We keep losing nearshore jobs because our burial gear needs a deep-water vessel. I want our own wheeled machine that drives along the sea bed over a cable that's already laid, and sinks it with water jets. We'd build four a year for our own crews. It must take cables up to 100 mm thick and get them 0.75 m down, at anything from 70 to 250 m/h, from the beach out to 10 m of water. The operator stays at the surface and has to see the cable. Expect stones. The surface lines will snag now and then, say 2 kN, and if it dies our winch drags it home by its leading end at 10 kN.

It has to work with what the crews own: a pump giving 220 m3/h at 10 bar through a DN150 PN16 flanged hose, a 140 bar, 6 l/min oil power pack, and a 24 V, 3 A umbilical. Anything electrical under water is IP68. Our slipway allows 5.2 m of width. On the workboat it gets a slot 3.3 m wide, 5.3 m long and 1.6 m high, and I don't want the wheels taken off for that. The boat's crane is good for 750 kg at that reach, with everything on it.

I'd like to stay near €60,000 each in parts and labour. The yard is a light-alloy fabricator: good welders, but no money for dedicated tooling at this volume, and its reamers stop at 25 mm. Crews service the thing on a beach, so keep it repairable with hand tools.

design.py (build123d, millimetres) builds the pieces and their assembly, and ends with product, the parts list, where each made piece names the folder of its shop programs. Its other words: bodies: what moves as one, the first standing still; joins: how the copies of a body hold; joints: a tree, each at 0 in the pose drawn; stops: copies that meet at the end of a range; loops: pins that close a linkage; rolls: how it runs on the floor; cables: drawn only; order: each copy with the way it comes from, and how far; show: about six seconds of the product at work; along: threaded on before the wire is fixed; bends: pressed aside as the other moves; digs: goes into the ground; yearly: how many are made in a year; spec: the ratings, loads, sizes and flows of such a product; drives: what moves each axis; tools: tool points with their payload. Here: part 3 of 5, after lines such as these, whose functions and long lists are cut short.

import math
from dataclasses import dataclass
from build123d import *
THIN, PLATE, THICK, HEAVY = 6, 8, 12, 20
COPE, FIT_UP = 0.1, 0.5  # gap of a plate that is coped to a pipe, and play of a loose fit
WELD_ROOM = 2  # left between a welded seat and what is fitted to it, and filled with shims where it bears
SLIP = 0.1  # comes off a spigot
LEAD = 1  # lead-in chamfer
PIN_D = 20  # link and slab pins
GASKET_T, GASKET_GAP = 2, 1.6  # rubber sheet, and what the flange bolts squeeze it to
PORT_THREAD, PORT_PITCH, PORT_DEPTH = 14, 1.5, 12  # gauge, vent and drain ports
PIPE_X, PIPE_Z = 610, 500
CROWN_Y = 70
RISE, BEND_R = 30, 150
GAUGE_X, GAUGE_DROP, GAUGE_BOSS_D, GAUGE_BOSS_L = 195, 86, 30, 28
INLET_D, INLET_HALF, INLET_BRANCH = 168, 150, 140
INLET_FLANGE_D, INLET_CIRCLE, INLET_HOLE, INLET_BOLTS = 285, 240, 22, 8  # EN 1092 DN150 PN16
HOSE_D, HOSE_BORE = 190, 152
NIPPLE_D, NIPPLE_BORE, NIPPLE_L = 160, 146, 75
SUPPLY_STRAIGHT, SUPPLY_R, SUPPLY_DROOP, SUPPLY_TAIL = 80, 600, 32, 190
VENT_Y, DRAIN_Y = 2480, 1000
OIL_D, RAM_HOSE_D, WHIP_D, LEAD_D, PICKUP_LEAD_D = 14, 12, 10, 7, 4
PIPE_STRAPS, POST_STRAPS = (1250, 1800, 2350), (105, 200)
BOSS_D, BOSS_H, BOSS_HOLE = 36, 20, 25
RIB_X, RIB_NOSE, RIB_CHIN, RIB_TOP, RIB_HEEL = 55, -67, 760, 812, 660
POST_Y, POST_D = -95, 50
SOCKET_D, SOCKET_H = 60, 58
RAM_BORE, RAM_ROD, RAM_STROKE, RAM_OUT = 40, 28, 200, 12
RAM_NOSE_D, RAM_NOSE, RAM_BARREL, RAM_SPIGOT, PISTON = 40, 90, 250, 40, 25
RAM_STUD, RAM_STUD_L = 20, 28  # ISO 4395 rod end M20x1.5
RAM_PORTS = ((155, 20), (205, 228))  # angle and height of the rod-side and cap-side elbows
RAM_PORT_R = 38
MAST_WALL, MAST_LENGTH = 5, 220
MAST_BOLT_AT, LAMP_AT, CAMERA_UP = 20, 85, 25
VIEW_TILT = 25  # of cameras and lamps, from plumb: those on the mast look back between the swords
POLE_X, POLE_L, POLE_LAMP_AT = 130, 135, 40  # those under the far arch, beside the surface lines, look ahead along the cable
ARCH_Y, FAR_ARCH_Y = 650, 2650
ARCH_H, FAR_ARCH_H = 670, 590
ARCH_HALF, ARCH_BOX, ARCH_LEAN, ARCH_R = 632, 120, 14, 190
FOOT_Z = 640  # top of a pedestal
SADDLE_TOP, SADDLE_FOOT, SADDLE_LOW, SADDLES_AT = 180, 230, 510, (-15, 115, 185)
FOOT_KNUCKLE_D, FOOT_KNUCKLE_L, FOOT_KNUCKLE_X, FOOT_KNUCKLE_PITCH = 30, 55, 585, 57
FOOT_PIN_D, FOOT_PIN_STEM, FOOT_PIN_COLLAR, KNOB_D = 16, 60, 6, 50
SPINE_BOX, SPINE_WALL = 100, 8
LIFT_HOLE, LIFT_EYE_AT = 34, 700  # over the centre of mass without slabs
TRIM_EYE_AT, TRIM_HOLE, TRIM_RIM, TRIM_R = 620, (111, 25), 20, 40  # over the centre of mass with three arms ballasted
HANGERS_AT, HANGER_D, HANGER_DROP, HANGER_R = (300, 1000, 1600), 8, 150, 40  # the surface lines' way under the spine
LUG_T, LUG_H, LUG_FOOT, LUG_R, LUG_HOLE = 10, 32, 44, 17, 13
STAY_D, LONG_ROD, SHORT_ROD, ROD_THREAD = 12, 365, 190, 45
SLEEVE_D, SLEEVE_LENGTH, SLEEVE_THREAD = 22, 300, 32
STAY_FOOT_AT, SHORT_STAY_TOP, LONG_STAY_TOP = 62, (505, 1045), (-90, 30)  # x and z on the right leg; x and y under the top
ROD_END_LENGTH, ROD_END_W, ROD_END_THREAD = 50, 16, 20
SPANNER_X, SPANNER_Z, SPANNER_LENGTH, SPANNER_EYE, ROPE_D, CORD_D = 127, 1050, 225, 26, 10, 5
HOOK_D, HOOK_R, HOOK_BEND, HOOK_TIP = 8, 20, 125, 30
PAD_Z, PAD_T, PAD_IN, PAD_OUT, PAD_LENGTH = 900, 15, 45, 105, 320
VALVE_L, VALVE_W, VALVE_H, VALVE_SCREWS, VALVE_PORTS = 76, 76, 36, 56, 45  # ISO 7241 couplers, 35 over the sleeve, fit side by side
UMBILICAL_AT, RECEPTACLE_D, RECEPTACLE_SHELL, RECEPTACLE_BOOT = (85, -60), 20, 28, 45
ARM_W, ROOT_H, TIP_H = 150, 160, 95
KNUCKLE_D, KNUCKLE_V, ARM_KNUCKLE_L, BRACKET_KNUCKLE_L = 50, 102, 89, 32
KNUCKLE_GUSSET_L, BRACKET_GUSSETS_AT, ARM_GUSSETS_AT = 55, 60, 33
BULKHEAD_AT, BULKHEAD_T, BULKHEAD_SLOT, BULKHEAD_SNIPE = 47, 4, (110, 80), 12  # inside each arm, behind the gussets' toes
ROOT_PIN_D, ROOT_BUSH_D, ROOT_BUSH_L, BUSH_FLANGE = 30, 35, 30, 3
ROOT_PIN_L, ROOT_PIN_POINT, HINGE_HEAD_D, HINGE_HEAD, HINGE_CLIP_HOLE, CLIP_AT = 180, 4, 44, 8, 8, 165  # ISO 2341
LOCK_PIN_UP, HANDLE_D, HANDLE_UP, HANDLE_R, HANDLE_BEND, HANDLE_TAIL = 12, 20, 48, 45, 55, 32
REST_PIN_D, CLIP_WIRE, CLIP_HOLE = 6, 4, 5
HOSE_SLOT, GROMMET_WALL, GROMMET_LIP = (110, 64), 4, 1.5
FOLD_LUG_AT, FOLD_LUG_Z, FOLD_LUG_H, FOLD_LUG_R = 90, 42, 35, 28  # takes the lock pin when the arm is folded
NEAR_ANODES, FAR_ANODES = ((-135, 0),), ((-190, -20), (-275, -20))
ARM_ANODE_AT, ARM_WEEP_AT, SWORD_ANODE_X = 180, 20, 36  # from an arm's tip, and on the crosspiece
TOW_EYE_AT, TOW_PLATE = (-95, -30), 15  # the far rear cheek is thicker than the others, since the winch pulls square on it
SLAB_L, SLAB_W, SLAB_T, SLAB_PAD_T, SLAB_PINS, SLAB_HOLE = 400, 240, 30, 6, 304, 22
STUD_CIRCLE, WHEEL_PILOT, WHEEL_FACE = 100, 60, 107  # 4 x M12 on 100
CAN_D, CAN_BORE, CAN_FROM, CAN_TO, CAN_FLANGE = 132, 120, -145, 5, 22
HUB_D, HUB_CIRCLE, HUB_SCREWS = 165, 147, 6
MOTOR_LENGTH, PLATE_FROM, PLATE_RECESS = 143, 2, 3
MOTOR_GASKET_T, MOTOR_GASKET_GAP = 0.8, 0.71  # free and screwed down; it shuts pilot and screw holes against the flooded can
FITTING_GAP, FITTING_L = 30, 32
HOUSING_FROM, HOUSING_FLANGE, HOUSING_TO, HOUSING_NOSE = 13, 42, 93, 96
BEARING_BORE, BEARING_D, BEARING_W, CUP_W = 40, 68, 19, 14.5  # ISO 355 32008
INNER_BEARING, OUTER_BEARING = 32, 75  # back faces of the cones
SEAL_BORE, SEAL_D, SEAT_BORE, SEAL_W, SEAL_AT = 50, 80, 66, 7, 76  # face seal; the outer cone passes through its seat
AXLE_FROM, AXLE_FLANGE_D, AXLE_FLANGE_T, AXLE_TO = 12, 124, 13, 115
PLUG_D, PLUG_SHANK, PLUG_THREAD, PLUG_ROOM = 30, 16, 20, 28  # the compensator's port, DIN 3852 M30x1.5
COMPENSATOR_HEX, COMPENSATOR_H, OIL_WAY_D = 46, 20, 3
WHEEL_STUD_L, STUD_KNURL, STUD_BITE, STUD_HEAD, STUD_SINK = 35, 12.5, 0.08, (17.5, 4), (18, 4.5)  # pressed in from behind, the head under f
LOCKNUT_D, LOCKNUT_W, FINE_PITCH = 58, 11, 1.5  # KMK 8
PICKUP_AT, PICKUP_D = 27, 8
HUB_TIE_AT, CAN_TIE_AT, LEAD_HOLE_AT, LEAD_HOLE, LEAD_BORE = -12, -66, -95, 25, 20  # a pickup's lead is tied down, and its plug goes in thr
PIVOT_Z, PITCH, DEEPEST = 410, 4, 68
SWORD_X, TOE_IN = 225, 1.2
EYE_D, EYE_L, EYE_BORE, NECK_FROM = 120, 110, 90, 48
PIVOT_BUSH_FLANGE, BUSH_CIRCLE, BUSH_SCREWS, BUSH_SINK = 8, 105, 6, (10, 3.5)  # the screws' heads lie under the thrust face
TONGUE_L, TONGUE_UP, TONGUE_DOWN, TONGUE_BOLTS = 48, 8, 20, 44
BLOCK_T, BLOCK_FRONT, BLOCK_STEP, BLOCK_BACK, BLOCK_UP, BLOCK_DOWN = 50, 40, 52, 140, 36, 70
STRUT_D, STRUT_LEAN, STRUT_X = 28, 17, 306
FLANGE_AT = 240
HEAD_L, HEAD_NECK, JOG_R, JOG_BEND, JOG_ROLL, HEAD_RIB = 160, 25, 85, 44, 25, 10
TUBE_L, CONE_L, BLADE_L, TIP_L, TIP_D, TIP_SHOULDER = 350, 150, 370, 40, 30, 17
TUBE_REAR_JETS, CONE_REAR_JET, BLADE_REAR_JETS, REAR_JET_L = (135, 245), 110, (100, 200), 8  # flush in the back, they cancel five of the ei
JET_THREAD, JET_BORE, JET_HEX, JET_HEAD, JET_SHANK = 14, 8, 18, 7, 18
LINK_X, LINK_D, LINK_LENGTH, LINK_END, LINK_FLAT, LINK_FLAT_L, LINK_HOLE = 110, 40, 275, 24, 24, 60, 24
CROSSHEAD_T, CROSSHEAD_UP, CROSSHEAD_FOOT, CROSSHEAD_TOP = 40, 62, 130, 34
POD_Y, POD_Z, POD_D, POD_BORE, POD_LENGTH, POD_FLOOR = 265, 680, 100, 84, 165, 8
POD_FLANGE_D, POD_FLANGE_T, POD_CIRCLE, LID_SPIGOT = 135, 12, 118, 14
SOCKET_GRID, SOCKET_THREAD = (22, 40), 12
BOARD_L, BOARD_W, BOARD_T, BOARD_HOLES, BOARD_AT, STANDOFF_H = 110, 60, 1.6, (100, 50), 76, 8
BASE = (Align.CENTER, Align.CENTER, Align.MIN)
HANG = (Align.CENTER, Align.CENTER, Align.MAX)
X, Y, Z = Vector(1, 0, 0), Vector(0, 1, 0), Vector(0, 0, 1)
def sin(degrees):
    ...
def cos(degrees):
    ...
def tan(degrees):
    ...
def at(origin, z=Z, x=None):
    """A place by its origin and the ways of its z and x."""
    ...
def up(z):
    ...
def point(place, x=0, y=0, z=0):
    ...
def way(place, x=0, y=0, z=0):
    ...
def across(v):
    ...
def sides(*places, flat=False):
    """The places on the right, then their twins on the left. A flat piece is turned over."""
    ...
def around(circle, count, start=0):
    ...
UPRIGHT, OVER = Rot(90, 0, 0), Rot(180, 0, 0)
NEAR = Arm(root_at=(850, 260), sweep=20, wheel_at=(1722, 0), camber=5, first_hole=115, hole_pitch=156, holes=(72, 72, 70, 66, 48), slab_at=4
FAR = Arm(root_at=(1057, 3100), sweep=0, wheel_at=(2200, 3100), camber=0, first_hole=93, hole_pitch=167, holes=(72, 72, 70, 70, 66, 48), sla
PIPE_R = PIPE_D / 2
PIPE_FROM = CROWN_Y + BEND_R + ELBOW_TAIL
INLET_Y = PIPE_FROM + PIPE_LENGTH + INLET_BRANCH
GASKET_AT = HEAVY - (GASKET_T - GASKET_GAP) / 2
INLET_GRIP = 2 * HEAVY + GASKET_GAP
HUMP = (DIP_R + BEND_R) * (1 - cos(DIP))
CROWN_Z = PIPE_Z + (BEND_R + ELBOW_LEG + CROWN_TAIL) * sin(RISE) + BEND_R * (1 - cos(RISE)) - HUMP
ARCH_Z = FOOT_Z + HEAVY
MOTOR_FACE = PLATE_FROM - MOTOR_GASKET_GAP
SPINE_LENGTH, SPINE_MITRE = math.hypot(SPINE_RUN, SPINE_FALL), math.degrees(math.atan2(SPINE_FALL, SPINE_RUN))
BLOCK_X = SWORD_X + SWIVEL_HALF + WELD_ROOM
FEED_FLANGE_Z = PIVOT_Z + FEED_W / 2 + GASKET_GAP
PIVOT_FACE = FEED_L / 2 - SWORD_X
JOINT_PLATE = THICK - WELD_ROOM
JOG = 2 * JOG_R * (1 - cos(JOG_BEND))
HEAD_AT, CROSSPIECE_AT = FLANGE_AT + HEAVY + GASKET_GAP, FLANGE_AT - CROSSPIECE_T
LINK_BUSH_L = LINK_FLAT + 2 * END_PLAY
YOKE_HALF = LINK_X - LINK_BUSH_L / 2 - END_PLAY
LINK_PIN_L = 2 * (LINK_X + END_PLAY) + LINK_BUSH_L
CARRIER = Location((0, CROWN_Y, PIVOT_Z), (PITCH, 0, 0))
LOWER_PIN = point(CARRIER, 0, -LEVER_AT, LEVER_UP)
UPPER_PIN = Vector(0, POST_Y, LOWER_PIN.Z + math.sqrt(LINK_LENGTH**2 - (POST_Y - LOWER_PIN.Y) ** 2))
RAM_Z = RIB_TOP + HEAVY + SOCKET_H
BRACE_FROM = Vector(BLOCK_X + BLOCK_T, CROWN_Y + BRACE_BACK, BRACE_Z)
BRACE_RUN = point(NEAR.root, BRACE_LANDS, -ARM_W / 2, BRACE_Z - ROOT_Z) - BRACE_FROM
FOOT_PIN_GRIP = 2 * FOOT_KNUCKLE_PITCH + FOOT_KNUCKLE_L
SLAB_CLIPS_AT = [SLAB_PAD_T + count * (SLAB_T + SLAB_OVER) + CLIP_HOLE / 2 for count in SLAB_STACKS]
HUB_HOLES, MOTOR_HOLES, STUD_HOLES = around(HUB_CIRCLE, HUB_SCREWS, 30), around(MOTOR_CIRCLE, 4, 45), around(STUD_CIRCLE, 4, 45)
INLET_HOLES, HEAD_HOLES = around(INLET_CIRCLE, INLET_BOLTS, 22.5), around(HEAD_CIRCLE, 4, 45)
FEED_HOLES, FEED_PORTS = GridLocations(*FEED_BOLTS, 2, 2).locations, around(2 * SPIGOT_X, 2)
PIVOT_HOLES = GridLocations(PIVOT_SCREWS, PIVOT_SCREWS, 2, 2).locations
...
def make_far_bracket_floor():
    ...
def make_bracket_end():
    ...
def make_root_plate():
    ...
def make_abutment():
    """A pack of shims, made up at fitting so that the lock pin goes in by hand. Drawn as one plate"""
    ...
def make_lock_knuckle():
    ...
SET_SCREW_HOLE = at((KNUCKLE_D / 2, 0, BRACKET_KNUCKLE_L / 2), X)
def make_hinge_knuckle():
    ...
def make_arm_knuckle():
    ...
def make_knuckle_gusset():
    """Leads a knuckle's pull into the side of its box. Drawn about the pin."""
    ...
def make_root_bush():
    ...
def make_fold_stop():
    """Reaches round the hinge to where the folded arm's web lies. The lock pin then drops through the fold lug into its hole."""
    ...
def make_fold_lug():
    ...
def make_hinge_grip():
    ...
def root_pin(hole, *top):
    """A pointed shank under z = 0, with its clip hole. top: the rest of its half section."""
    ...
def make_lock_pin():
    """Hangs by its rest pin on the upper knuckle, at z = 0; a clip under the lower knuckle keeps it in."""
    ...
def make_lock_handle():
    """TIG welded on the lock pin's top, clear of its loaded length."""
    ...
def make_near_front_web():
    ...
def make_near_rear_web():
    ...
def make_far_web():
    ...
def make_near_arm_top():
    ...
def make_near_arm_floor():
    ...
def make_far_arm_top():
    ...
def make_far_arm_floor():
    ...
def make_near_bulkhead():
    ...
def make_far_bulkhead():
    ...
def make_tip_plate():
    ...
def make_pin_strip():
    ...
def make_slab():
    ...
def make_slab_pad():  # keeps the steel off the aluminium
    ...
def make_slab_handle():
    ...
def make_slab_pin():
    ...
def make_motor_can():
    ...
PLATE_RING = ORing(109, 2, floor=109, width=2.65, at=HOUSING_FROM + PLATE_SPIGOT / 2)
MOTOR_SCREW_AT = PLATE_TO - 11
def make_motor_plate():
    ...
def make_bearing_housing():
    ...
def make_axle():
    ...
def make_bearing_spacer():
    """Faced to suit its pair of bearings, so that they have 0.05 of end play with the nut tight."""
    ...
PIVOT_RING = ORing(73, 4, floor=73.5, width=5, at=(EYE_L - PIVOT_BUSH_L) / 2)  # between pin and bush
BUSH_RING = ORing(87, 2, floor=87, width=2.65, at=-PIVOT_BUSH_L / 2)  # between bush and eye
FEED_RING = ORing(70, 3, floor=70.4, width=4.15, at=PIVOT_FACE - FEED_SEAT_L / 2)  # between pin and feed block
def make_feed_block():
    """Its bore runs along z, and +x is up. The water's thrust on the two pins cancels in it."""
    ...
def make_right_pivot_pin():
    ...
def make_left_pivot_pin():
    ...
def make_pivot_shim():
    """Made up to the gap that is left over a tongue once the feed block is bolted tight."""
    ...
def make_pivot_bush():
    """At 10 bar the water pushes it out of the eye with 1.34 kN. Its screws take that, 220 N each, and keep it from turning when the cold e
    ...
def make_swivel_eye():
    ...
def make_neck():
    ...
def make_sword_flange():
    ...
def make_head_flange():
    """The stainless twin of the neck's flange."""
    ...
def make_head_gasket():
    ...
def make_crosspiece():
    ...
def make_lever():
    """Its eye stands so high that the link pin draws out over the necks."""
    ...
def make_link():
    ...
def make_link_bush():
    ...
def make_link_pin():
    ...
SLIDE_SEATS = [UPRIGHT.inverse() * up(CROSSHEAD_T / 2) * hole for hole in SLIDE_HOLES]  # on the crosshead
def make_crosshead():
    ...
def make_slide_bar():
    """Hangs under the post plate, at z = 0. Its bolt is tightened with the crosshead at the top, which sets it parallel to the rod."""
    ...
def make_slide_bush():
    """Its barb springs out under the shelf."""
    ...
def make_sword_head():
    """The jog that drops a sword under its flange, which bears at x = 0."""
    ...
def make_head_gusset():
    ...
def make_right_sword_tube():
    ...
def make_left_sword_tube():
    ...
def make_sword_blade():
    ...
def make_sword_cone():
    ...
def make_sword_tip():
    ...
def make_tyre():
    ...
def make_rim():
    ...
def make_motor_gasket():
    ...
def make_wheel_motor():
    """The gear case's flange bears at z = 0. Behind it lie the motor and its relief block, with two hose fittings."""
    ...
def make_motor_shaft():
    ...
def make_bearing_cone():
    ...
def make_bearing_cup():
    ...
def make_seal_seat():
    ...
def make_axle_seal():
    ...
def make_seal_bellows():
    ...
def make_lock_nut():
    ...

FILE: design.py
def make_hub_compensator():
    """The oil enters by the shank, and the sea by the screened hole in the cap, where a pin shows the fill. The diaphragm between them isn't drawn"""
    with BuildPart() as part:
        add(fitting(PLUG_D, PLUG_SHANK, COMPENSATOR_HEX, COMPENSATOR_H / 2))
        Cylinder(COMPENSATOR_HEX / 2 - LEAD, COMPENSATOR_H, align=BASE)
        fillet(part.edges().sort_by(Axis.Z)[-1], 3)
        with Locations(up(COMPENSATOR_H)):
            Hole(8 / 2, COMPENSATOR_H / 2)
        with Locations(up(-PLUG_SHANK)):
            Hole(8 / 2, PLUG_SHANK)
    return part.part


def make_o_ring(size):
    with BuildPart() as part:
        Torus((size.bore + size.cord) / 2, size.cord / 2)
    return part.part


RAM_GLAND, RAM_ELBOW = at((0, POST_D / 2 + 14, RAM_BARREL - 20), Y), 30


def make_ram_barrel():
    """Its shoulder bears at z = 0. The port elbows look up; the position sensor's gland is at the back."""
    r, spigot = POST_D / 2, POST_D / 2 - MAST_WALL - SLIP
    with BuildPart() as part:
        revolve(profile(
            (RAM_ROD / 2 + 0.05, -RAM_NOSE), (RAM_NOSE_D / 2, -RAM_NOSE), (RAM_NOSE_D / 2, 0), (r, 0), (r, RAM_BARREL - 8), (r + 2, RAM_BARREL - 8), (r + 2, RAM_BARREL),
            (spigot, RAM_BARREL), (spigot, RAM_BARREL + RAM_SPIGOT), (0, RAM_BARREL + RAM_SPIGOT), (0, RAM_STROKE + PISTON), (RAM_BORE / 2, RAM_STROKE + PISTON),
            (RAM_BORE / 2, 0), (RAM_ROD / 2 + 0.05, 0)), Axis.Z)
        for angle, height in RAM_PORTS:
            with Locations(Rot(0, 0, angle) * Pos(RAM_PORT_R, 0, height)):
                Box(RAM_PORT_R - r + 2, 12, 12, align=(Align.MAX, Align.CENTER, Align.MIN))
                Cylinder(8, RAM_ELBOW, align=BASE)
        with Locations(RAM_GLAND):
            Cylinder(7, 16, align=HANG)
        with Locations(at((0, 0, RAM_BARREL + MAST_BOLT_AT), Y)):
            Hole(9 / 2)
    return part.part


def make_ram_rod():
    piston = RAM_Z + RAM_STROKE - RAM_OUT - UPPER_PIN.Z - CROSSHEAD_UP
    with BuildPart() as part:
        Cylinder(RAM_STUD / 2, RAM_STUD_L, align=HANG)
        Cylinder(RAM_ROD / 2, piston, align=BASE)
        with Locations((0, 0, piston)):
            Cylinder((RAM_BORE - SLIP) / 2, PISTON, align=BASE)
    return part.part


def make_counterbalance_valve():
    """Two quick couplings on top for the surface lines, two hose fittings at +x, two cartridges at -x."""
    with BuildPart() as part:
        Box(VALVE_L, VALVE_W, VALVE_H, align=BASE)
        chamfer(part.edges().filter_by(Axis.Z), 2)
        for side in (1, -1):
            with Locations((0, side * VALVE_PORTS / 2, VALVE_H)):
                Cylinder(12, 24, align=BASE)
                Cylinder(9, 44, align=BASE)
            with Locations(at((VALVE_L / 2, side * VALVE_PORTS / 2, VALVE_H / 2), X)):
                Cylinder(10, FITTING_L, align=BASE)
            with Locations(at((-VALVE_L / 2, side * VALVE_PORTS / 2, VALVE_H / 2), -X)):
                Cylinder(11, 14, align=BASE)
        with Locations(*around(VALVE_SCREWS, 2)):
            Hole(9 / 2)
    return part.part


def make_hose_flange():
    """The hose is stretched over its nipple and vulcanised to it."""
    with BuildPart() as part:
        add(flange(INLET_FLANGE_D, 0, INLET_HOLES, INLET_HOLE))
        Cylinder(NIPPLE_D / 2, HEAVY + NIPPLE_L, align=BASE)
        Hole(NIPPLE_BORE / 2)
    return part.part


def make_cross_hose():
    with BuildPart() as part:
        Cylinder(HOSE_D / 2, 2 * (PIPE_X - INLET_HALF - INLET_GRIP))
        Hole(HOSE_BORE / 2)
    return part.part


def supply_path():
    with BuildLine(Plane.XZ) as path:
        Line((0, 0), (0, SUPPLY_STRAIGHT))
        droop = JernArc((0, SUPPLY_STRAIGHT), (0, 1), SUPPLY_R, SUPPLY_DROOP)
        Line(droop @ 1, droop @ 1 + (droop % 1) * SUPPLY_TAIL)
    return path.wire()


def make_supply_hose():
    """The whip that the pump's lay-flat line is coupled to."""
    path = supply_path()
    with BuildPart() as part:
        add(swept(path, HOSE_D))
        with Locations(at(path @ 1, path % 1)):
            Cylinder(HOSE_D / 2 + 5, 40, align=HANG)
        add(swept(path, HOSE_BORE), mode=Mode.SUBTRACT)
    return part.part


def make_slot_grommet():
    """Lines the hose slot of a joint plate, which stands on z = 0."""
    length, width = HOSE_SLOT
    with BuildPart() as part:
        with BuildSketch():
            SlotOverall(length, width)
        extrude(amount=JOINT_PLATE)
        with BuildSketch(Plane.XY.offset(-GROMMET_LIP), Plane.XY.offset(JOINT_PLATE)):
            SlotOverall(length + 2 * GROMMET_LIP, width + 2 * GROMMET_LIP)
        extrude(amount=GROMMET_LIP)
        with BuildSketch():
            SlotOverall(length - 2 * GROMMET_WALL, width - 2 * GROMMET_WALL)
        extrude(amount=THICK, both=True, mode=Mode.SUBTRACT)
        fillet([edge for end in (0, -1) for edge in part.faces().sort_by(Axis.Z)[end].inner_wires()[0].edges()], GROMMET_WALL - 1)
    return part.part


def tie(radius, out, half, width):
    """A band round a tube and the hoses that lie on it at -x."""
    with BuildPart() as part:
        with BuildSketch():
            for grow, mode in ((1, Mode.ADD), (0, Mode.SUBTRACT)):
                corner = Vector(-out - grow, half + grow)
                touch = tangent_point(corner, radius + grow, -1)
                with BuildLine():
                    Polyline(touch, corner, (corner.X, -corner.Y), (touch.X, -touch.Y))
                    ThreePointArc(touch, (radius + grow, 0), (touch.X, -touch.Y))
                make_face(mode=mode)
        extrude(amount=width)
    return part.part


def make_pipe_strap():
    return tie(PIPE_R, PIPE_R + OIL_D + 1, OIL_D, 16)


def make_post_strap():
    return tie(POST_D / 2, RAM_PORT_R + 4, 23, 9)


def lead_tie(d):
    return tie(d / 2, d / 2 + PICKUP_LEAD_D + FIT_UP, PICKUP_LEAD_D / 2, 9)


def make_hub_tie():
    return lead_tie(HUB_D)


def make_can_tie():
    return lead_tie(CAN_D)


def make_lead_grommet():
    """As it lies in the wall of a motor can, whose axis is z."""
    with BuildPart() as part:
        with BuildSketch(Plane.YZ):
            Circle(LEAD_HOLE / 2 + GROMMET_LIP)
        extrude(amount=CAN_D)
        add(sawn(CAN_D, (CAN_D - CAN_BORE) / 2, 2 * LEAD_HOLE).moved(up(-LEAD_HOLE)), mode=Mode.SUBTRACT)
        with Locations(Plane.YZ):
            Cylinder(LEAD_HOLE / 2, CAN_D, align=BASE)
            Hole(LEAD_BORE / 2)
        with BuildSketch():
            Circle(CAN_D / 2 + GROMMET_LIP)
            Circle(CAN_BORE / 2 - GROMMET_LIP, mode=Mode.SUBTRACT)
        extrude(amount=LEAD_HOLE, both=True, mode=Mode.INTERSECT)
    return part.part


def mast_foot():
    """The saddle by which camera and lamp sit on the mast or the pole, whose axis is z."""
    with BuildPart() as part:
        with Locations((POST_D / 2 + 10, 0, 0)):
            Box(26, 22, 30)
        Cylinder(POST_D / 2, 30, mode=Mode.SUBTRACT)
    return part.part


CAMERA_BODY, LAMP_BODY = Pos(62, 0, 0) * Rot(0, -VIEW_TILT, 0), Pos(52, 0, 0) * Rot(-VIEW_TILT, 0, 0)  # each looks down its z
CAMERA_GLAND, LAMP_OUTLET = (CAMERA_BODY * at((0, 34, z), Y) for z in (-6, 16))
LAMP_GLAND = LAMP_BODY * at((25, 0, 35), X)


def make_camera():
    with BuildPart() as part:
        with Locations(CAMERA_BODY * up(30)):
            Cylinder(23, 95, align=HANG)
            fillet(part.edges().filter_by(GeomType.CIRCLE).sort_by(Axis.Z)[0], 18)
        with Locations(CAMERA_GLAND, LAMP_OUTLET):
            Cylinder(7, 16, align=HANG)
        add(mast_foot())
        with Locations(at((POST_D / 2, 0, 0), X)):
            Hole(8 / 2, 14)
    return part.part


def make_lamp():
    with BuildPart() as part:
        with Locations(LAMP_BODY * up(45)):
            Cylinder(16, 70, align=HANG)
        with Locations(LAMP_GLAND):
            Cylinder(6, 14, align=HANG)
        with Locations(LAMP_BODY * up(-20)):
            Cone(21, 16, 20, align=HANG)
        add(mast_foot())
        with Locations(at((POST_D / 2, 0, 0), X)):
            Hole(8 / 2, 14)
    return part.part


def fitting(thread, depth, across_flats, height):
    """A hexagon on z = 0 with a thread under it."""
    with BuildPart() as part:
        with BuildSketch():
            RegularPolygon(across_flats / 2, 6, major_radius=False)
        extrude(amount=height)
        Cylinder(thread / 2, depth, align=HANG)
    return part.part


GAUGE_L = 70


def make_pressure_sensor():
    with BuildPart() as part:
        add(fitting(PORT_THREAD, PORT_DEPTH, 27, 12))
        revolve(profile((0, 12), *outside(44, 12, GAUGE_L, 4), (0, GAUGE_L)), Axis.Z)
    return part.part


def make_drain_plug():
    return fitting(PORT_THREAD, PORT_DEPTH, 19, 9)


def make_rear_nozzle():  # it tightens on its taper thread, which is drawn parallel
    with BuildPart() as part:
        revolve(profile((JET_BORE / 2 + LEAD, -REAR_JET_L), *outside(JET_THREAD, -REAR_JET_L, 0, 0.5), (JET_BORE / 2, 0), (JET_BORE / 2, 3 - REAR_JET_L)), Axis.Z)
        with BuildSketch():
            RegularPolygon((JET_BORE + SLIP) / 2, 6, major_radius=False)
        extrude(amount=-REAR_JET_L / 2, mode=Mode.SUBTRACT)
    return part.part


def make_air_vent():
    with BuildPart() as part:
        add(fitting(PORT_THREAD, PORT_DEPTH, 24, 12))
        with Locations((0, 0, 12)):
            Cylinder(28, 42, align=BASE)
        fillet(part.edges().sort_by(Axis.Z)[-1], 20)
    return part.part


PICKUP_IN, PICKUP_OUT = (HUB_D - LOCKNUT_D) / 2 - 1, 6


def make_wheel_pickup():
    with BuildPart() as part:
        add(fitting(PICKUP_D, 12, 13, PICKUP_OUT))
        Cylinder(3, PICKUP_IN, align=HANG)
    return part.part


def make_oil_plug():
    return fitting(PICKUP_D, 12, 13, PICKUP_OUT)


SOCKET_HEX_H, PLUG_L = 7, 40


def make_socket():
    with BuildPart() as part:
        add(fitting(SOCKET_THREAD, PAD_T, 16, SOCKET_HEX_H))
        Cylinder(14 / 2, SOCKET_HEX_H + 12, align=BASE)
    return part.part


def make_whip_receptacle():
    """Its boot is moulded on to the whip, so that no joint is open to the sea. The threaded shell only mounts it."""
    with BuildPart() as part:
        add(fitting(RECEPTACLE_D, RECEPTACLE_SHELL, 27, SOCKET_HEX_H))
        Cylinder(14 / 2, SOCKET_HEX_H + 12, align=BASE)
        with Locations((0, 0, -RECEPTACLE_SHELL)):
            Cone(WHIP_D / 2 + 1, RECEPTACLE_D / 2 - 1, RECEPTACLE_BOOT, align=HANG)
    return part.part


def make_plug():
    with BuildPart() as part:
        revolve(profile((7, 0), *outside(19, 0, 20), (6.5, 20), (5, PLUG_L), (0, PLUG_L), (0, 13), (7, 13)), Axis.Z)
    return part.part


ANODE_T = 20


def make_anode():
    with BuildPart() as part:
        Cone(35, 29, ANODE_T, align=BASE)
        Hole(9 / 2)
    return part.part


def make_knob():
    with BuildPart() as part:
        with Locations((0, 0, KNOB_D / 2 - 3)):
            Sphere(KNOB_D / 2)
        split(bisect_by=Plane.XY)
        Hole(12 / 2, 24)
    return part.part


def make_rod_end():
    """The eye's axis is z; the shank runs along x."""
    with BuildPart() as part:
        Cylinder(16, 12)
        Cylinder(9, ROD_END_W)
        Box(26, 16, 12, align=(Align.MIN, Align.CENTER, Align.CENTER))
        with Locations(at((ROD_END_LENGTH, 0, 0), X)):
            Cylinder(ROD_END_W / 2, 28, align=HANG)
            Cylinder(10, 7, align=HANG)
            Hole(STAY_D / 2, ROD_END_THREAD + 4)
        Hole(12.1 / 2)
    return part.part


def make_r_clip(pin=PIN_D):
    """Both sizes have one shape, whose wave lies on the pin."""
    size, corners = (pin + CLIP_WIRE) / (PIN_D + CLIP_WIRE), ((25, 0), (-42, 0), (-42, 18), (-15, 4), (0, 15), (15, 4), (24, 10))
    with BuildLine() as path:
        FilletPolyline(*(Vector(corner) * size for corner in corners), radius=5 * size)
    return swept(path.wire(), CLIP_WIRE)


# Fasteners by size: across flats, hexagon head, nut, washer (bore, outside, thickness)
FLATS = {8: 13, 10: 16, 12: 18, 16: 24, 20: 30}
HEAD_H = {8: 5.3, 10: 6.4, 12: 7.5, 16: 10, 20: 12.5}
NUT_H = {8: 6.8, 12: 10.8, 16: 14.8, 20: 18}
WASHER = {10: (10.5, 30, 2.5), 12: (13, 24, 2.5), 16: (17, 30, 3), 20: (21, 37, 3)}
CAP_HEAD = {3: 5.5, 4: 7, 6: 10, 8: 13, 10: 16, 12: 18}


def make_bolt(d, length):
    return fitting(d, length, FLATS[d], HEAD_H[d])


def make_cap_screw(d, length):
    with BuildPart() as part:
        Cylinder(CAP_HEAD[d] / 2, d, align=BASE)
        Cylinder(d / 2, length, align=HANG)
        with BuildSketch(Plane.XY.offset(d)):
            RegularPolygon(0.4 * d, 6, major_radius=False)
        extrude(amount=-0.55 * d, mode=Mode.SUBTRACT)
    return part.part


def make_nut(d, thin=False):
    with BuildPart() as part:
        with BuildSketch():
            RegularPolygon(FLATS[d] / 2, 6, major_radius=False)
        extrude(amount=d / 2 if thin else NUT_H[d])
        if not thin:
            with Locations((0, 0, NUT_H[d])):
                Cone(0.47 * FLATS[d], 0.4 * FLATS[d], 0.3 * d, align=BASE)
        Hole(d / 2)
    return part.part


def make_washer(d):
    bore, outer, thickness = WASHER[d]
    with BuildPart() as part:
        Cylinder(outer / 2, thickness, align=BASE)
        Hole(bore / 2)
    return part.part


REST_PIN_L, STUD_KNURL_L = 45, 8


def make_wheel_stud():
    """Its head bears at z = 0. The knurl is drawn plain"""
    with BuildPart() as part:
        Cylinder(STUD_HEAD[0] / 2, STUD_HEAD[1], align=BASE)
        Cylinder((STUD_KNURL + STUD_BITE) / 2, STUD_KNURL_L, align=HANG)
        Cylinder(12 / 2, WHEEL_STUD_L, align=HANG)
        chamfer(part.edges().sort_by(Axis.Z)[0], LEAD)
    return part.part


def make_set_screw():
    with BuildPart() as part:
        revolve(profile((0, -10), *outside(8, -10, 0), (0, 0)), Axis.Z)
        with BuildSketch():
            RegularPolygon(2, 6, major_radius=False)
        extrude(amount=-4, mode=Mode.SUBTRACT)
    return part.part


def make_bush_screw():
    with BuildPart() as part:
        Cylinder(9.5 / 2, 2.75, align=BASE)
        fillet(part.edges().sort_by(Axis.Z)[-1], 2.3)
        Cylinder(5 / 2, 16, align=HANG)
        with BuildSketch(Plane.XY.offset(2.75)):
            RegularPolygon(3 / 2, 6, major_radius=False)
        extrude(amount=-2, mode=Mode.SUBTRACT)
    return part.part


def make_hinge_pin():
    r = HINGE_HEAD_D / 2
    return root_pin(HINGE_CLIP_HOLE, (ROOT_PIN_D / 2, 0), (r, 0), (r, HINGE_HEAD - LEAD), (r - LEAD, HINGE_HEAD), (0, HINGE_HEAD))


def make_rest_pin():
    with BuildPart() as part:
        Cylinder(REST_PIN_D / 2, REST_PIN_L, align=BASE)
        Hole(REST_PIN_D / 2 - 1.2)
    return part.part


def make_standoff():
    with BuildPart() as part:
        Cylinder(4.2 / 2, STANDOFF_H, align=BASE)
        Hole(3 / 2)
    return part.part


# ---------------------------------------------------------------- Places


def on_arms(places, flat=False):
    """Places on all four arms: near right, near left, far right, far left."""
    return [p for arm in (NEAR, FAR) for p in sides(*places(arm), flat=flat)]


def on_wheels(*places):
    return on_arms(lambda arm: [arm.wheel * p for p in places or [Location()]])


def on_ballast(*places):
    """The far right arm carries none."""
    return [seat * p for seat in (*sides(NEAR.ballast), sides(FAR.ballast)[1]) for p in places]


@dataclass(frozen=True)
class Stay:
    lugs: list
    eyes: list
    line: Location
    length: float


def stay(top, top_normal, foot, foot_normal):
    """Each lug stands square on its plate and in line with the stay, whose eye is bolted to its side."""
    bases, normals = (top, foot), (top_normal, foot_normal)
    eyes = holes = [base + normal * LUG_H for base, normal in zip(bases, normals)]
    for _ in range(8):
        along = (eyes[1] - eyes[0]).normalized()
        bolts = [along.cross(normals[0]).normalized(), normals[1].cross(along).normalized()]
        bolts[1] *= math.copysign(1, bolts[0].dot(bolts[1]))
        eyes = [hole + bolt * (LUG_T + ROD_END_W) / 2 for hole, bolt in zip(holes, bolts)]
    lugs = [at(base, bolt, normal.cross(bolt)) for base, normal, bolt in zip(bases, normals, bolts)]
    return Stay(lugs, [at(eyes[0], bolts[0], along), at(eyes[1], bolts[1], -along)], at(eyes[0], along), (eyes[1] - eyes[0]).length)


STAY_FOOT, STAY_FOOT_UP = point(NEAR_BRACKET_TOP, -STAY_FOOT_AT), way(NEAR_BRACKET_TOP, z=1)
ARCH_UNDERSIDE = ARCH_Z + ARCH_H - ARCH_BOX
STAYS = (stay(Vector(SHORT_STAY_TOP[0], ARCH_Y, SHORT_STAY_TOP[1]), -Y, STAY_FOOT, STAY_FOOT_UP),
         stay(Vector(*LONG_STAY_TOP, ARCH_UNDERSIDE) + Y * ARCH_Y, -Z, across(STAY_FOOT), across(STAY_FOOT_UP)))
STAY_EYES = [eye for s in STAYS for eye in s.eyes]
STAY_ROD = at((ROD_END_LENGTH - ROD_END_THREAD, 0, 0), X)
SLEEVES = [s.line * up((s.length - SLEEVE_LENGTH) / 2) for s in STAYS]
JAM_NUTS = [sleeve * end for sleeve in SLEEVES for end in (OVER, up(SLEEVE_LENGTH))] + [eye * at((ROD_END_LENGTH, 0, 0), X) for eye in STAY_EYES]
KNUCKLE_LEVELS = [up(z) * Rot(0, 0, 90) for z in (ROOT_H / 2 - BRACKET_KNUCKLE_L, -ROOT_H / 2)]
KNUCKLE_GUSSETS = on_arms(lambda arm: arm.gussets(-1, BRACKET_GUSSETS_AT), flat=True) + on_arms(lambda arm: arm.gussets(1, ARM_GUSSETS_AT), flat=True)
FEET = [Pos(PIPE_X, y, FOOT_Z) for y in (ARCH_Y, FAR_ARCH_Y)]
FOOT_HINGES = [at((FOOT_KNUCKLE_X, y - FOOT_KNUCKLE_D / 2, FOOT_Z + FOOT_KNUCKLE_D / 2), X * outward, Y) for y, outward in ((ARCH_Y, 1), (FAR_ARCH_Y, -1))]
NEAR_ARCH, FAR_ARCH = (Pos(0, y + ARCH_BOX / 2, ARCH_Z) * UPRIGHT for y in (ARCH_Y, FAR_ARCH_Y))
SPINE = Pos(0, ARCH_Y + ARCH_BOX, ARCH_Z + ARCH_H - ARCH_BOX / 2) * Rot(-SPINE_MITRE, 0, 0) * at((0, 0, 0), Y, -Z)
PAD = at((ARCH_HALF - ARCH_BOX / 2 / cos(ARCH_LEAN) - (PAD_Z - ARCH_Z) * tan(ARCH_LEAN), ARCH_Y + ARCH_BOX, PAD_Z), Y, (cos(ARCH_LEAN), 0, sin(ARCH_LEAN)))
INLETS = sides(*(at((PIPE_X + side * INLET_HALF, INLET_Y, PIPE_Z), X * side, Z) for side in (1, -1)))  # supply, cross, blank, cross
VENTS, DRAINS = sides(at((PIPE_X, VENT_Y, PIPE_Z + PIPE_R))), sides(at((PIPE_X, DRAIN_Y, PIPE_Z - PIPE_R), -Z))
GAUGE = at((GAUGE_X, CROWN_Y, CROWN_Z - GAUGE_DROP), -Z)
RAM = Pos(0, POST_Y, RAM_Z)
MAST = RAM * up(RAM_BARREL)
POLE = Pos(POLE_X, FAR_ARCH_Y + ARCH_BOX / 2, ARCH_Z + FAR_ARCH_H - ARCH_BOX - POLE_L) * Rot(0, 0, 180)
MAST_CAPS = [MAST * up(MAST_LENGTH), POLE * OVER]
LAMPS = [MAST * up(LAMP_AT), POLE * up(POLE_LAMP_AT)]
CAMERAS = [lamp * up(CAMERA_UP) * Rot(0, 0, -90) for lamp in LAMPS]
SLIDE_BARS = [Pos(0, POST_Y, RIB_TOP) * hole * Rot(0, 0, 90) for hole in SLIDE_HOLES]
SLIDE_BUSHES = [Pos(UPPER_PIN) * UPRIGHT * seat for seat in SLIDE_SEATS]
FEED_FLANGE = Pos(0, CROWN_Y, FEED_FLANGE_Z)
CROSSPIECE = CARRIER * at((0, -CROSSPIECE_AT, 0), -Y, X)
PIVOTS = sides(at((SWORD_X, CROWN_Y, PIVOT_Z), X, Z))
EYES = sides(CARRIER * at((SWORD_X, 0, 0), X, -Y))
PIVOT_BUSHES = [eye * end for eye in EYES for end in EYE_ENDS]
NECKS = sides(CARRIER * at((SWORD_X, 0, 0), -Y, Z))
HEADS = [neck * up(HEAD_AT) * Rot(0, 0, side * JOG_ROLL) * at((0, 0, 0), Y, Z) for neck, side in zip(NECKS, (1, -1))]
TUBES = [neck * Rot(0, 0, side * JOG_ROLL) * Pos(-JOG, 0, HEAD_AT + HEAD_L) * Rot(0, 0, -side * JOG_ROLL) * Rot(-side * TOE_IN, 0, 0)
         for neck, side in zip(NECKS, (1, -1))]
SWORDS = [tube * jet_roll(side) for tube, side in zip(TUBES, (1, -1))]
JETS = [*TUBE_SEATS, *(up(TUBE_L) * seat for seat in CONE_SEATS), *(up(TUBE_L + CONE_L) * seat for seat in BLADE_SEATS)]
REAR_JETS = [*TUBE_REAR_SEATS, *(up(TUBE_L) * seat for seat in CONE_REAR_SEATS), *(up(TUBE_L + CONE_L) * seat for seat in BLADE_REAR_SEATS)]
SWORD_END = TUBE_L + CONE_L + BLADE_L + TIP_L
LINK_PINS = [at(LOWER_PIN, X, Y), at(UPPER_PIN, X, Y)]
LINK_PIN_ENDS = [pin * turn * up(LINK_PIN_L / 2) for pin in LINK_PINS for turn in (Location(), OVER)]
POD = at((RIB_X + THICK / 2 + POD_FLANGE_T, POD_Y, POD_Z), X, Y)
TRAY_PLACE = POD * at((0, 0, -LID_SPIGOT), X, -Z)
BOARD = TRAY_PLACE * BOARD_PLACE
SOCKETS = [POD * up(POD_FLANGE_T) * hole for hole in SOCKET_HOLES]
RECEPTACLE = PAD * Pos(*UMBILICAL_AT, PAD_T)
ROOT_JOINTS = [joint * Rot(0, 0, -90) for joint in on_arms(lambda arm: [arm.root * at((0, 0, 0), X, Z)])]  # z runs outward, y up
# Acetal bushes insulate the arms and the swords from the frame, so each has anodes of its own.
FRAME_ANODES = on_arms(lambda arm: [arm.root * at((x, ARM_W / 2, z), Y) for x, z in (NEAR_ANODES if arm is NEAR else FAR_ANODES)])
ANODES = on_arms(lambda arm: [arm.face(-1) * arm.from_tip(ARM_ANODE_AT) * OVER]) + [CROSSPIECE * place for place in SWORD_ANODES] + FRAME_ANODES

if __name__ == "__main__":

    def copies(piece, places):
        return [place * piece for place in places]

    assembly = Compound(children=[
        Pos(0, CROWN_Y, CROWN_Z) * UPRIGHT * make_crown(),  # Crown-1
        *copies(make_down_pipe(), [FEED_FLANGE * up(HEAVY) * hole for hole in FEED_PORTS]),  # Down pipe
        FEED_FLANGE * make_feed_flange(),  # Feed flange-1
        *copies(make_elbow(), sides(Pos(PIPE_X, CROWN_Y, PIPE_Z) * Rot(0, RISE - 180, 0), flat=True)),  # Elbow
        *copies(make_side_pipe(), sides(at((PIPE_X, PIPE_FROM, PIPE_Z), Y, Z))),  # Side pipe
        *copies(make_inlet_tee(), sides(Pos(PIPE_X, INLET_Y, PIPE_Z), flat=True)),  # Inlet tee
        *copies(make_inlet_flange(), INLETS),  # Inlet flange
        *copies(make_inlet_gasket(), [inlet * up(GASKET_AT) for inlet in INLETS]),  # Inlet gasket
        INLETS[2] * up(HEAVY + GASKET_GAP) * make_blank_flange(),  # Blank flange-1
        INLETS[0] * up(INLET_GRIP) * make_supply_hose(),  # Supply hose-1
        INLETS[0] * up(HEAVY + GASKET_GAP) * make_hose_flange(),  # Supply hose flange-1
        *copies(make_hose_flange(), [inlet * up(HEAVY + GASKET_GAP) for inlet in INLETS[1::2]]),  # Cross hose flange
        at((0, INLET_Y, PIPE_Z), X, Z) * make_cross_hose(),  # Cross hose-1
        *copies(make_bolt(20, 70), [inlet * up(INLET_GRIP) * hole for inlet in INLETS for hole in INLET_HOLES]),  # Inlet bolt
        *copies(make_washer(20), [inlet * hole * OVER for inlet in INLETS for hole in INLET_HOLES]),  # Inlet washer
        *copies(make_nut(20), [inlet * hole * OVER * up(WASHER[20][2]) for inlet in INLETS for hole in INLET_HOLES]),  # Inlet nut
        *copies(make_port_boss(), VENTS + DRAINS),  # Port boss
        *copies(make_air_vent(), [vent * up(BOSS_H) for vent in VENTS]),  # Air vent
        *copies(make_drain_plug(), [drain * up(BOSS_H) for drain in DRAINS]),  # Drain plug
        *copies(make_pipe_strap(), sides(*(at((PIPE_X, y, PIPE_Z), Y, X) for y in PIPE_STRAPS))),  # Pipe strap
        GAUGE * make_pressure_sensor(),  # Pressure sensor-1
        at((0, CROWN_Y, CROWN_Z + HUMP), -X, -Y) * make_cowl(),  # Cowl-1
        *copies(make_rib(), sides(at((RIB_X, POD_Y, POD_Z), X, Y), flat=True)),  # Rib
        Pos(0, POST_Y, RIB_TOP) * make_post_plate(),  # Post plate-1
        RAM * up(-SOCKET_H) * make_post_socket(),  # Post socket-1
        *copies(make_side_gusset(), [RAM * up(-SOCKET_H) * p * UPRIGHT for p in around(SOCKET_D, 2)]),  # Side gusset
        RAM * Rot(0, 0, 90) * Pos(SOCKET_D / 2, 0, -SOCKET_H) * UPRIGHT * make_back_gusset(),  # Back gusset-1
        *copies(make_brace(), sides(at(BRACE_FROM, BRACE_RUN, Z.cross(BRACE_RUN)))),  # Brace
        *copies(make_strut(), sides(Pos(STRUT_X, CROWN_Y, PIVOT_Z + BLOCK_UP) * Rot(0, STRUT_LEAN, 0))),  # Strut
        *copies(make_pivot_block(), sides(at((BLOCK_X + BLOCK_T / 2, CROWN_Y, PIVOT_Z), X, Y), flat=True)),  # Pivot block

        *copies(make_near_front_cheek(), sides(NEAR.root * Pos(0, -BRACKET_WEB_V) * UPRIGHT, flat=True)),  # Near front cheek
        *copies(make_near_rear_cheek(), sides(NEAR.root * Pos(0, BRACKET_WEB_V) * UPRIGHT, flat=True)),  # Near rear cheek
        *copies(make_near_bracket_top(), sides(NEAR_BRACKET_TOP * up(-PLATE / 2), flat=True)),  # Near bracket top
        *copies(make_near_bracket_floor(), sides(NEAR.root * UPRIGHT, flat=True)),  # Near bracket floor
        *copies(make_far_front_cheek(), sides(FAR.root * Pos(0, -BRACKET_WEB_V) * UPRIGHT, flat=True)),  # Far front cheek
        *copies(make_far_rear_cheek(), sides(FAR.root * Pos(0, (ARM_W - TOW_PLATE) / 2) * UPRIGHT, flat=True)),  # Far rear cheek
        *copies(make_far_bracket_top(), sides(FAR.root * Pos(-THICK, (THICK - TOW_PLATE) / 2, (ROOT_H - PLATE) / 2))),  # Far bracket top

        *copies(make_far_bracket_floor(), sides(FAR.root * Pos(-THICK, (THICK - TOW_PLATE) / 2, (PLATE - ROOT_H) / 2))),  # Far bracket floor
        *copies(make_bracket_end(), [joint * up(-THICK) for joint in ROOT_JOINTS]),  # Bracket end
        *copies(make_abutment(), [joint * up(-WELD_ROOM) for joint in ROOT_JOINTS]),  # Abutment
        *copies(make_cap_screw(6, 16), [joint * up(WELD_ROOM) * hole for joint in ROOT_JOINTS for hole in ABUTMENT_HOLES]),  # Abutment screw
        *copies(make_slot_grommet(), [joint * up(z) for joint in ROOT_JOINTS for z in (-THICK, WELD_ROOM)]),  # Slot grommet
        *copies(make_hinge_knuckle(), on_arms(lambda arm: [arm.pins[0] * level for level in KNUCKLE_LEVELS])),  # Hinge knuckle
        *copies(make_lock_knuckle(), on_arms(lambda arm: [arm.pins[1] * level for level in KNUCKLE_LEVELS])),  # Lock knuckle
        *copies(make_knuckle_gusset(), KNUCKLE_GUSSETS),  # Knuckle gusset
        *copies(make_set_screw(), on_arms(lambda arm: [arm.pins[0] * level * SET_SCREW_HOLE for level in KNUCKLE_LEVELS])),  # Set screw
        *copies(make_fold_stop(), on_arms(lambda arm: [arm.root * at((0, arm.hinge_side * ARM_W / 2, 0), Z * arm.hinge_side, X)], flat=True)),  # Fold stop
        *copies(make_tow_eye(), sides(FAR.root * Pos(TOW_EYE_AT[0], ARM_W / 2, TOW_EYE_AT[1]), flat=True)),  # Tow eye
        *copies(make_anode(), ANODES),  # Anode
        *copies(make_bolt(8, 30), [anode * up(ANODE_T) for anode in ANODES]),  # Anode bolt

        *copies(make_saddle(), [p for foot in FEET for p in sides(*(foot * Pos(0, y, PIPE_Z - FOOT_Z) * UPRIGHT for y in SADDLES_AT), flat=True)]),  # Saddle
        *copies(make_pedestal_top(), [p for foot in FEET for p in sides(foot * up(-HEAVY / 2), flat=True)]),  # Pedestal top
        *copies(make_arch_foot(), [p for foot in FEET for p in sides(foot * up(HEAVY / 2), flat=True)]),  # Arch foot
        *copies(make_foot_knuckle(), [p for hinge in FOOT_HINGES for p in sides(*(hinge * up(k * FOOT_KNUCKLE_PITCH - FOOT_KNUCKLE_L / 2) for k in (-1, 0, 1)))]),  # Foot knuckle
        *copies(make_foot_pin(), [p for hinge in FOOT_HINGES for p in sides(hinge * up(-FOOT_PIN_GRIP / 2))]),  # Foot pin
        *copies(make_knob(), [p for hinge in FOOT_HINGES for p in sides(hinge * OVER * up(FOOT_PIN_GRIP / 2 + FOOT_PIN_COLLAR + FOOT_PIN_STEM))]),  # Knob
        *copies(make_washer(12), [p for hinge in FOOT_HINGES for p in sides(hinge * up(FOOT_PIN_GRIP / 2))]),  # Foot washer
        *copies(make_nut(12), [p for hinge in FOOT_HINGES for p in sides(hinge * up(FOOT_PIN_GRIP / 2 + WASHER[12][2]))]),  # Foot nut
        *copies(make_bolt(16, 40), [p for foot in FEET for p in sides(*(foot * up(HEAVY) * hole for hole in FOOT_HOLES))]),  # Foot bolt
        *copies(make_near_arch_face(), [NEAR_ARCH * up(side * (ARCH_BOX - THIN) / 2) for side in (1, -1)]),  # Near arch face
        NEAR_ARCH * make_near_outer_strap(),  # Near outer strap-1
        NEAR_ARCH * make_near_inner_strap(),  # Near inner strap-1
        *copies(make_far_arch_face(), [FAR_ARCH * up(side * (ARCH_BOX - THIN) / 2) for side in (1, -1)]),  # Far arch face
        FAR_ARCH * make_far_outer_strap(),  # Far outer strap-1
        FAR_ARCH * make_far_inner_strap(),  # Far inner strap-1
        SPINE * make_spine(),  # Spine-1
        SPINE * at((-SPINE_BOX / 2, 0, LIFT_EYE_AT), -Y, Z) * make_lift_eye(),  # Lift eye-1
        SPINE * at((FIT_UP / 2, 0, TRIM_EYE_AT), Z, Y) * make_trim_eye(),  # Trim eye-1
        *copies(make_line_hanger(), [SPINE * up(z) for z in HANGERS_AT]),  # Line hanger
        at((0, FAR_ARCH_Y + ARCH_BOX, ARCH_Z + FAR_ARCH_H - ARCH_BOX / 2), -X, Z) * make_strain_eye(),  # Strain eye-1
        *copies(make_lug(), STAYS[0].lugs + STAYS[1].lugs),  # Lug
        *copies(make_rod_end(), STAY_EYES),  # Rod end
        *copies(make_short_stay_rod(), [eye * STAY_ROD for eye in STAYS[0].eyes]),  # Short stay rod
        *copies(make_long_stay_rod(), [eye * STAY_ROD for eye in STAYS[1].eyes]),  # Long stay rod
        *copies(make_stay_sleeve(), SLEEVES),  # Stay sleeve
        *copies(make_nut(12, thin=True), JAM_NUTS),  # Jam nut
        *copies(make_bolt(12, 45), [eye * up(ROD_END_W / 2) for eye in STAY_EYES]),  # Stay bolt
        *copies(make_nut(12), [eye * OVER * up(ROD_END_W / 2 + LUG_T) for eye in STAY_EYES]),  # Stay nut
        at((SPANNER_X, ARCH_Y + ARCH_BOX / 2 - HOOK_R, ARCH_UNDERSIDE), -Z, Y) * make_spanner_hook(),  # Spanner hook-1
        Pos(SPANNER_X, ARCH_Y + ARCH_BOX / 2, SPANNER_Z) * UPRIGHT * make_nozzle_spanner(),  # Nozzle spanner-1
        PAD * make_valve_pad(),  # Valve pad-1
        PAD * up(PAD_T) * VALVE_PLACES[0] * make_counterbalance_valve(),  # Ram valve-1
        *copies(make_counterbalance_valve(), [PAD * up(PAD_T) * valve for valve in VALVE_PLACES[1:]]),  # Counterbalance valve
        *copies(make_cap_screw(8, 50), [PAD * up(PAD_T + VALVE_H) * hole for hole in VALVE_HOLES]),  # Valve screw

        *copies(make_near_front_web(), sides(NEAR.root * Pos(0, (PLATE - ARM_W) / 2) * UPRIGHT, flat=True)),  # Near front web
        *copies(make_near_rear_web(), sides(NEAR.root * Pos(0, (ARM_W - PLATE) / 2) * UPRIGHT, flat=True)),  # Near rear web
        *copies(make_near_arm_top(), sides(NEAR.face(1) * up(-PLATE / 2), flat=True)),  # Near arm top
        *copies(make_near_arm_floor(), sides(NEAR.face(-1) * up(PLATE / 2), flat=True)),  # Near arm floor
        *copies(make_far_web(), sides(*(FAR.root * Pos(0, side * (ARM_W - PLATE) / 2) * UPRIGHT for side in (-1, 1)), flat=True)),  # Far web
        *copies(make_far_arm_top(), sides(FAR.face(1) * up(-PLATE / 2), flat=True)),  # Far arm top
        *copies(make_far_arm_floor(), sides(FAR.face(-1) * up(PLATE / 2), flat=True)),  # Far arm floor
        *copies(make_near_bulkhead(), [joint * up(BULKHEAD_AT) for joint in ROOT_JOINTS[:2]]),  # Near bulkhead
        *copies(make_far_bulkhead(), [joint * up(BULKHEAD_AT) for joint in ROOT_JOINTS[2:]]),  # Far bulkhead
        *copies(make_root_plate(), [joint * up(WELD_ROOM) for joint in ROOT_JOINTS]),  # Root plate
        *copies(make_fold_lug(), on_arms(lambda arm: [arm.root * at((FOLD_LUG_AT, arm.hinge_side * ARM_W / 2, FOLD_LUG_Z), Z * arm.hinge_side, X)], flat=True)),  # Fold lug
        *copies(make_tip_plate(), on_arms(lambda arm: [arm.tip])),  # Tip plate
        *copies(make_pin_strip(), on_arms(lambda arm: [arm.ballast * up(-PLATE - HEAVY)])),  # Pin strip
        *copies(make_arm_knuckle(), on_arms(lambda arm: [pin * up(-ARM_KNUCKLE_L / 2) for pin in arm.pins])),  # Arm knuckle
        *copies(make_root_bush(), on_arms(lambda arm: [pin * turn * up(ARM_KNUCKLE_L / 2) for pin in arm.pins for turn in (Location(), OVER)])),  # Root bush
        *copies(make_hinge_pin(), on_arms(lambda arm: [arm.pins[0] * up(ROOT_H / 2)])),  # Hinge pin
        *copies(make_hinge_grip(), sides(NEAR.pins[0] * up(ROOT_H / 2 + HINGE_HEAD))),  # Hinge grip
        *copies(make_lock_pin(), on_arms(lambda arm: [arm.pins[1] * up(ROOT_H / 2)])),  # Lock pin
        *copies(make_lock_handle(), on_arms(lambda arm: [arm.pins[1] * up(ROOT_H / 2 + LOCK_PIN_UP)])),  # Lock handle
        *copies(make_rest_pin(), on_arms(lambda arm: [arm.pins[1] * at((-REST_PIN_L / 2, 0, (ROOT_H + REST_PIN_D) / 2), X)])),  # Rest pin
        *copies(make_r_clip(ROOT_PIN_D), on_arms(lambda arm: [arm.pins[0] * up(ROOT_H / 2 - CLIP_AT) * Rot(0, 90 - 90 * arm.hinge_side, 0)], flat=True)),  # Hinge clip
        *copies(make_r_clip(ROOT_PIN_D), on_arms(lambda arm: [arm.pins[1] * up(ROOT_H / 2 - CLIP_AT)], flat=True)),  # Lock clip

        *copies(make_slab_pin(), on_ballast(*around(SLAB_PINS, 2))),  # Slab pin
        *copies(make_slab_pad(), on_ballast(Location())),  # Slab pad
        *copies(make_slab(), on_ballast(up(SLAB_PAD_T), up(SLAB_PAD_T + SLAB_T))),  # Slab
        *copies(make_slab_handle(), on_ballast(*(up(SLAB_PAD_T + (k + 0.5) * SLAB_T) * end for k in (0, 1) for end in around(SLAB_L, 2)))),  # Slab handle
        *copies(make_r_clip(), on_ballast(*(pin * up(SLAB_CLIPS_AT[0]) for pin in around(SLAB_PINS, 2)))),  # Slab clip

        *copies(make_motor_can(), on_wheels()),  # Motor can
        *copies(make_motor_plate(), on_wheels()),  # Motor plate
        *copies(make_o_ring(PLATE_RING), on_wheels(up(PLATE_RING.at))),  # Hub O-ring
        *copies(make_motor_gasket(), on_wheels(up((MOTOR_FACE + PLATE_FROM - MOTOR_GASKET_T) / 2))),  # Motor gasket
        *copies(make_wheel_motor(), on_wheels(up(MOTOR_FACE))),  # Wheel motor
        *copies(make_motor_shaft(), on_wheels(up(MOTOR_FACE))),  # Motor shaft
        *copies(make_cap_screw(10, 20), on_wheels(*(up(MOTOR_SCREW_AT) * hole for hole in MOTOR_HOLES))),  # Motor screw
        *copies(make_bearing_housing(), on_wheels()),  # Bearing housing
        *copies(make_cap_screw(8, 55), on_wheels(*(up(HOUSING_FLANGE) * hole for hole in HUB_HOLES))),  # Hub screw
        *copies(make_bearing_cup(), on_wheels(up(INNER_BEARING), up(OUTER_BEARING) * OVER)),  # Bearing cup
        *copies(make_bearing_cone(), on_wheels(up(INNER_BEARING), up(OUTER_BEARING) * OVER)),  # Bearing cone
        *copies(make_bearing_spacer(), on_wheels(up(INNER_BEARING + BEARING_W))),  # Bearing spacer
        *copies(make_seal_seat(), on_wheels(up(SEAL_AT))),  # Seal seat
        *copies(make_axle_seal(), on_wheels(up(SEAL_AT + SEAL_W))),  # Axle seal
        *copies(make_seal_bellows(), on_wheels(up(SEAL_AT + SEAL_W))),  # Seal bellows
        *copies(make_axle(), on_wheels()),  # Axle
        *copies(make_lock_nut(), on_wheels(up(INNER_BEARING - LOCKNUT_W))),  # Axle nut
        *copies(make_hub_compensator(), on_wheels(up(AXLE_TO))),  # Hub compensator
        *copies(make_wheel_pickup(), sides(NEAR.wheel * PICKUP_SEAT)),  # Wheel pickup
        *copies(make_hub_tie(), sides(NEAR.wheel * up(HUB_TIE_AT) * Rot(0, 0, 180))),  # Hub tie
        *copies(make_can_tie(), sides(NEAR.wheel * up(CAN_TIE_AT) * Rot(0, 0, 180))),  # Can tie
        *copies(make_lead_grommet(), sides(NEAR.wheel * up(LEAD_HOLE_AT))),  # Lead grommet
        *copies(make_oil_plug(), on_wheels(OIL_DRAIN) + sides(FAR.wheel * PICKUP_SEAT)),  # Oil plug
        *copies(make_wheel_stud(), on_wheels(*(seat * up(-STUD_SINK[1]) for seat in STUD_SEATS))),  # Wheel stud
        *copies(make_rim(), on_wheels()),  # Rim
        *copies(make_tyre(), on_wheels()),  # Tyre
        *copies(make_nut(12), on_wheels(*(up(WHEEL_FACE + PLATE) * hole for hole in STUD_HOLES))),  # Wheel nut

        RAM * make_ram_barrel(),  # Ram barrel-1
        Pos(UPPER_PIN) * up(CROSSHEAD_UP) * make_ram_rod(),  # Ram rod-1
        Pos(0, POST_Y, RIB_TOP - LOCKNUT_W) * make_lock_nut(),  # Ram nut-1
        *copies(make_post_strap(), [RAM * up(z) for z in POST_STRAPS]),  # Post strap
        MAST * make_mast(),  # Mast-1
        *copies(make_mast_cap(), MAST_CAPS),  # Mast cap
        *copies(make_cap_screw(6, 20), [cap * CAP_SCREW for cap in MAST_CAPS]),  # Mast cap screw
        *copies(make_bolt(8, 60), [MAST * hole for hole in MAST_HOLES]),  # Mast bolt
        MAST * MAST_HOLES[0] * OVER * up(POST_D) * make_nut(8),  # Mast nut-1
        POLE * make_camera_pole(),  # Camera pole-1
        *copies(make_bolt(8, 60), [POLE * hole for hole in POLE_HOLES]),  # Mast bolt
        *copies(make_camera(), CAMERAS),  # Camera
        *copies(make_lamp(), LAMPS),  # Lamp
        Pos(UPPER_PIN) * UPRIGHT * make_crosshead(),  # Crosshead-1
        *copies(make_slide_bush(), SLIDE_BUSHES),  # Slide bush
        *copies(make_slide_bar(), SLIDE_BARS),  # Slide bar
        *copies(make_cap_screw(12, 40), [bar * up(HEAVY) for bar in SLIDE_BARS]),  # Slide screw
        *copies(make_link(), sides(at(LOWER_PIN + X * LINK_X, UPPER_PIN - LOWER_PIN, X))),  # Link
        *copies(make_link_bush(), sides(*(pin * up(LINK_X - LINK_BUSH_L / 2) for pin in LINK_PINS))),  # Link bush
        *copies(make_link_pin(), LINK_PINS),  # Link pin
        *copies(make_washer(10), LINK_PIN_ENDS),  # Keeper washer
        *copies(make_bolt(10, 20), [end * up(WASHER[10][2]) for end in LINK_PIN_ENDS]),  # Keeper bolt

        at(CARRIER.position, X, Z) * make_feed_block(),  # Feed block-1
        FEED_FLANGE * up(-(GASKET_GAP + GASKET_T) / 2) * make_feed_gasket(),  # Feed gasket-1
        *copies(make_bolt(12, 40), [FEED_FLANGE * up(HEAVY) * hole for hole in FEED_HOLES]),  # Feed bolt
        PIVOTS[0] * make_right_pivot_pin(),  # Right pivot pin-1
        PIVOTS[1] * make_left_pivot_pin(),  # Left pivot pin-1
        *copies(make_cap_screw(12, 55), [pivot * hole for pivot in PIVOTS for hole in TONGUE_HOLES]),  # Pivot screw
        *copies(make_o_ring(PIVOT_RING), [pivot * up(side * PIVOT_RING.at) for pivot in PIVOTS for side in (1, -1)]),  # Pivot O-ring
        *copies(make_o_ring(FEED_RING), [pivot * up(FEED_RING.at) for pivot in PIVOTS]),  # Feed O-ring
        *copies(make_cap_screw(8, 30), [pivot * up(PIVOT_FACE + THICK) * hole for pivot in PIVOTS for hole in PIVOT_HOLES]),  # Pin flange screw
        *copies(make_pivot_shim(), sides(at((BLOCK_X + BLOCK_T / 2, CROWN_Y, PIVOT_Z + TONGUE_UP), Z, Y))),  # Pivot shim
        *copies(make_pivot_bush(), PIVOT_BUSHES),  # Pivot bush
        *copies(make_o_ring(BUSH_RING), [bush * up(BUSH_RING.at) for bush in PIVOT_BUSHES]),  # Bush O-ring
        *copies(make_bush_screw(), [bush * up(PIVOT_BUSH_FLANGE - BUSH_SINK[1]) * hole for bush in PIVOT_BUSHES for hole in BUSH_HOLES]),  # Bush screw
        *copies(make_swivel_eye(), EYES),  # Swivel eye
        *copies(make_neck(), [neck * up(NECK_FROM) for neck in NECKS]),  # Neck
        *copies(make_sword_flange(), [neck * up(FLANGE_AT) for neck in NECKS]),  # Sword flange
        *copies(make_head_flange(), [neck * up(HEAD_AT) for neck in NECKS]),  # Head flange
        *copies(make_head_gasket(), [neck * up(FLANGE_AT + GASKET_AT) for neck in NECKS]),  # Head gasket
        CROSSPIECE * make_crosspiece(),  # Crosspiece-1
        *copies(make_lever(), sides(CARRIER * at((YOKE_HALF - HEAVY / 2, -CROSSPIECE_AT, 0), -X, Z), flat=True)),  # Lever
        *copies(make_sword_head(), HEADS),  # Sword head
        *copies(make_head_gusset(), HEADS),  # Head gusset
        *copies(make_bolt(16, 100), sides(*(NECKS[0] * up(CROSSPIECE_AT) * hole * OVER for hole in HEAD_HOLES[:2]))),  # Crosspiece bolt
        *copies(make_bolt(16, 70), sides(*(NECKS[0] * up(FLANGE_AT) * hole * OVER for hole in HEAD_HOLES[2:]))),  # Head bolt
        *copies(make_washer(16), sides(*(NECKS[0] * up(HEAD_AT + HEAVY) * hole for hole in HEAD_HOLES))),  # Head washer
        *copies(make_nut(16), sides(*(NECKS[0] * up(HEAD_AT + HEAVY + WASHER[16][2]) * hole for hole in HEAD_HOLES))),  # Head nut
        TUBES[0] * make_right_sword_tube(),  # Right sword tube-1
        TUBES[1] * make_left_sword_tube(),  # Left sword tube-1
        *copies(make_sword_cone(), [sword * up(TUBE_L) for sword in SWORDS]),  # Sword cone
        *copies(make_sword_blade(), [sword * up(TUBE_L + CONE_L) for sword in SWORDS]),  # Sword blade
        *copies(make_sword_tip(), [sword * up(SWORD_END - TIP_L) for sword in SWORDS]),  # Sword tip
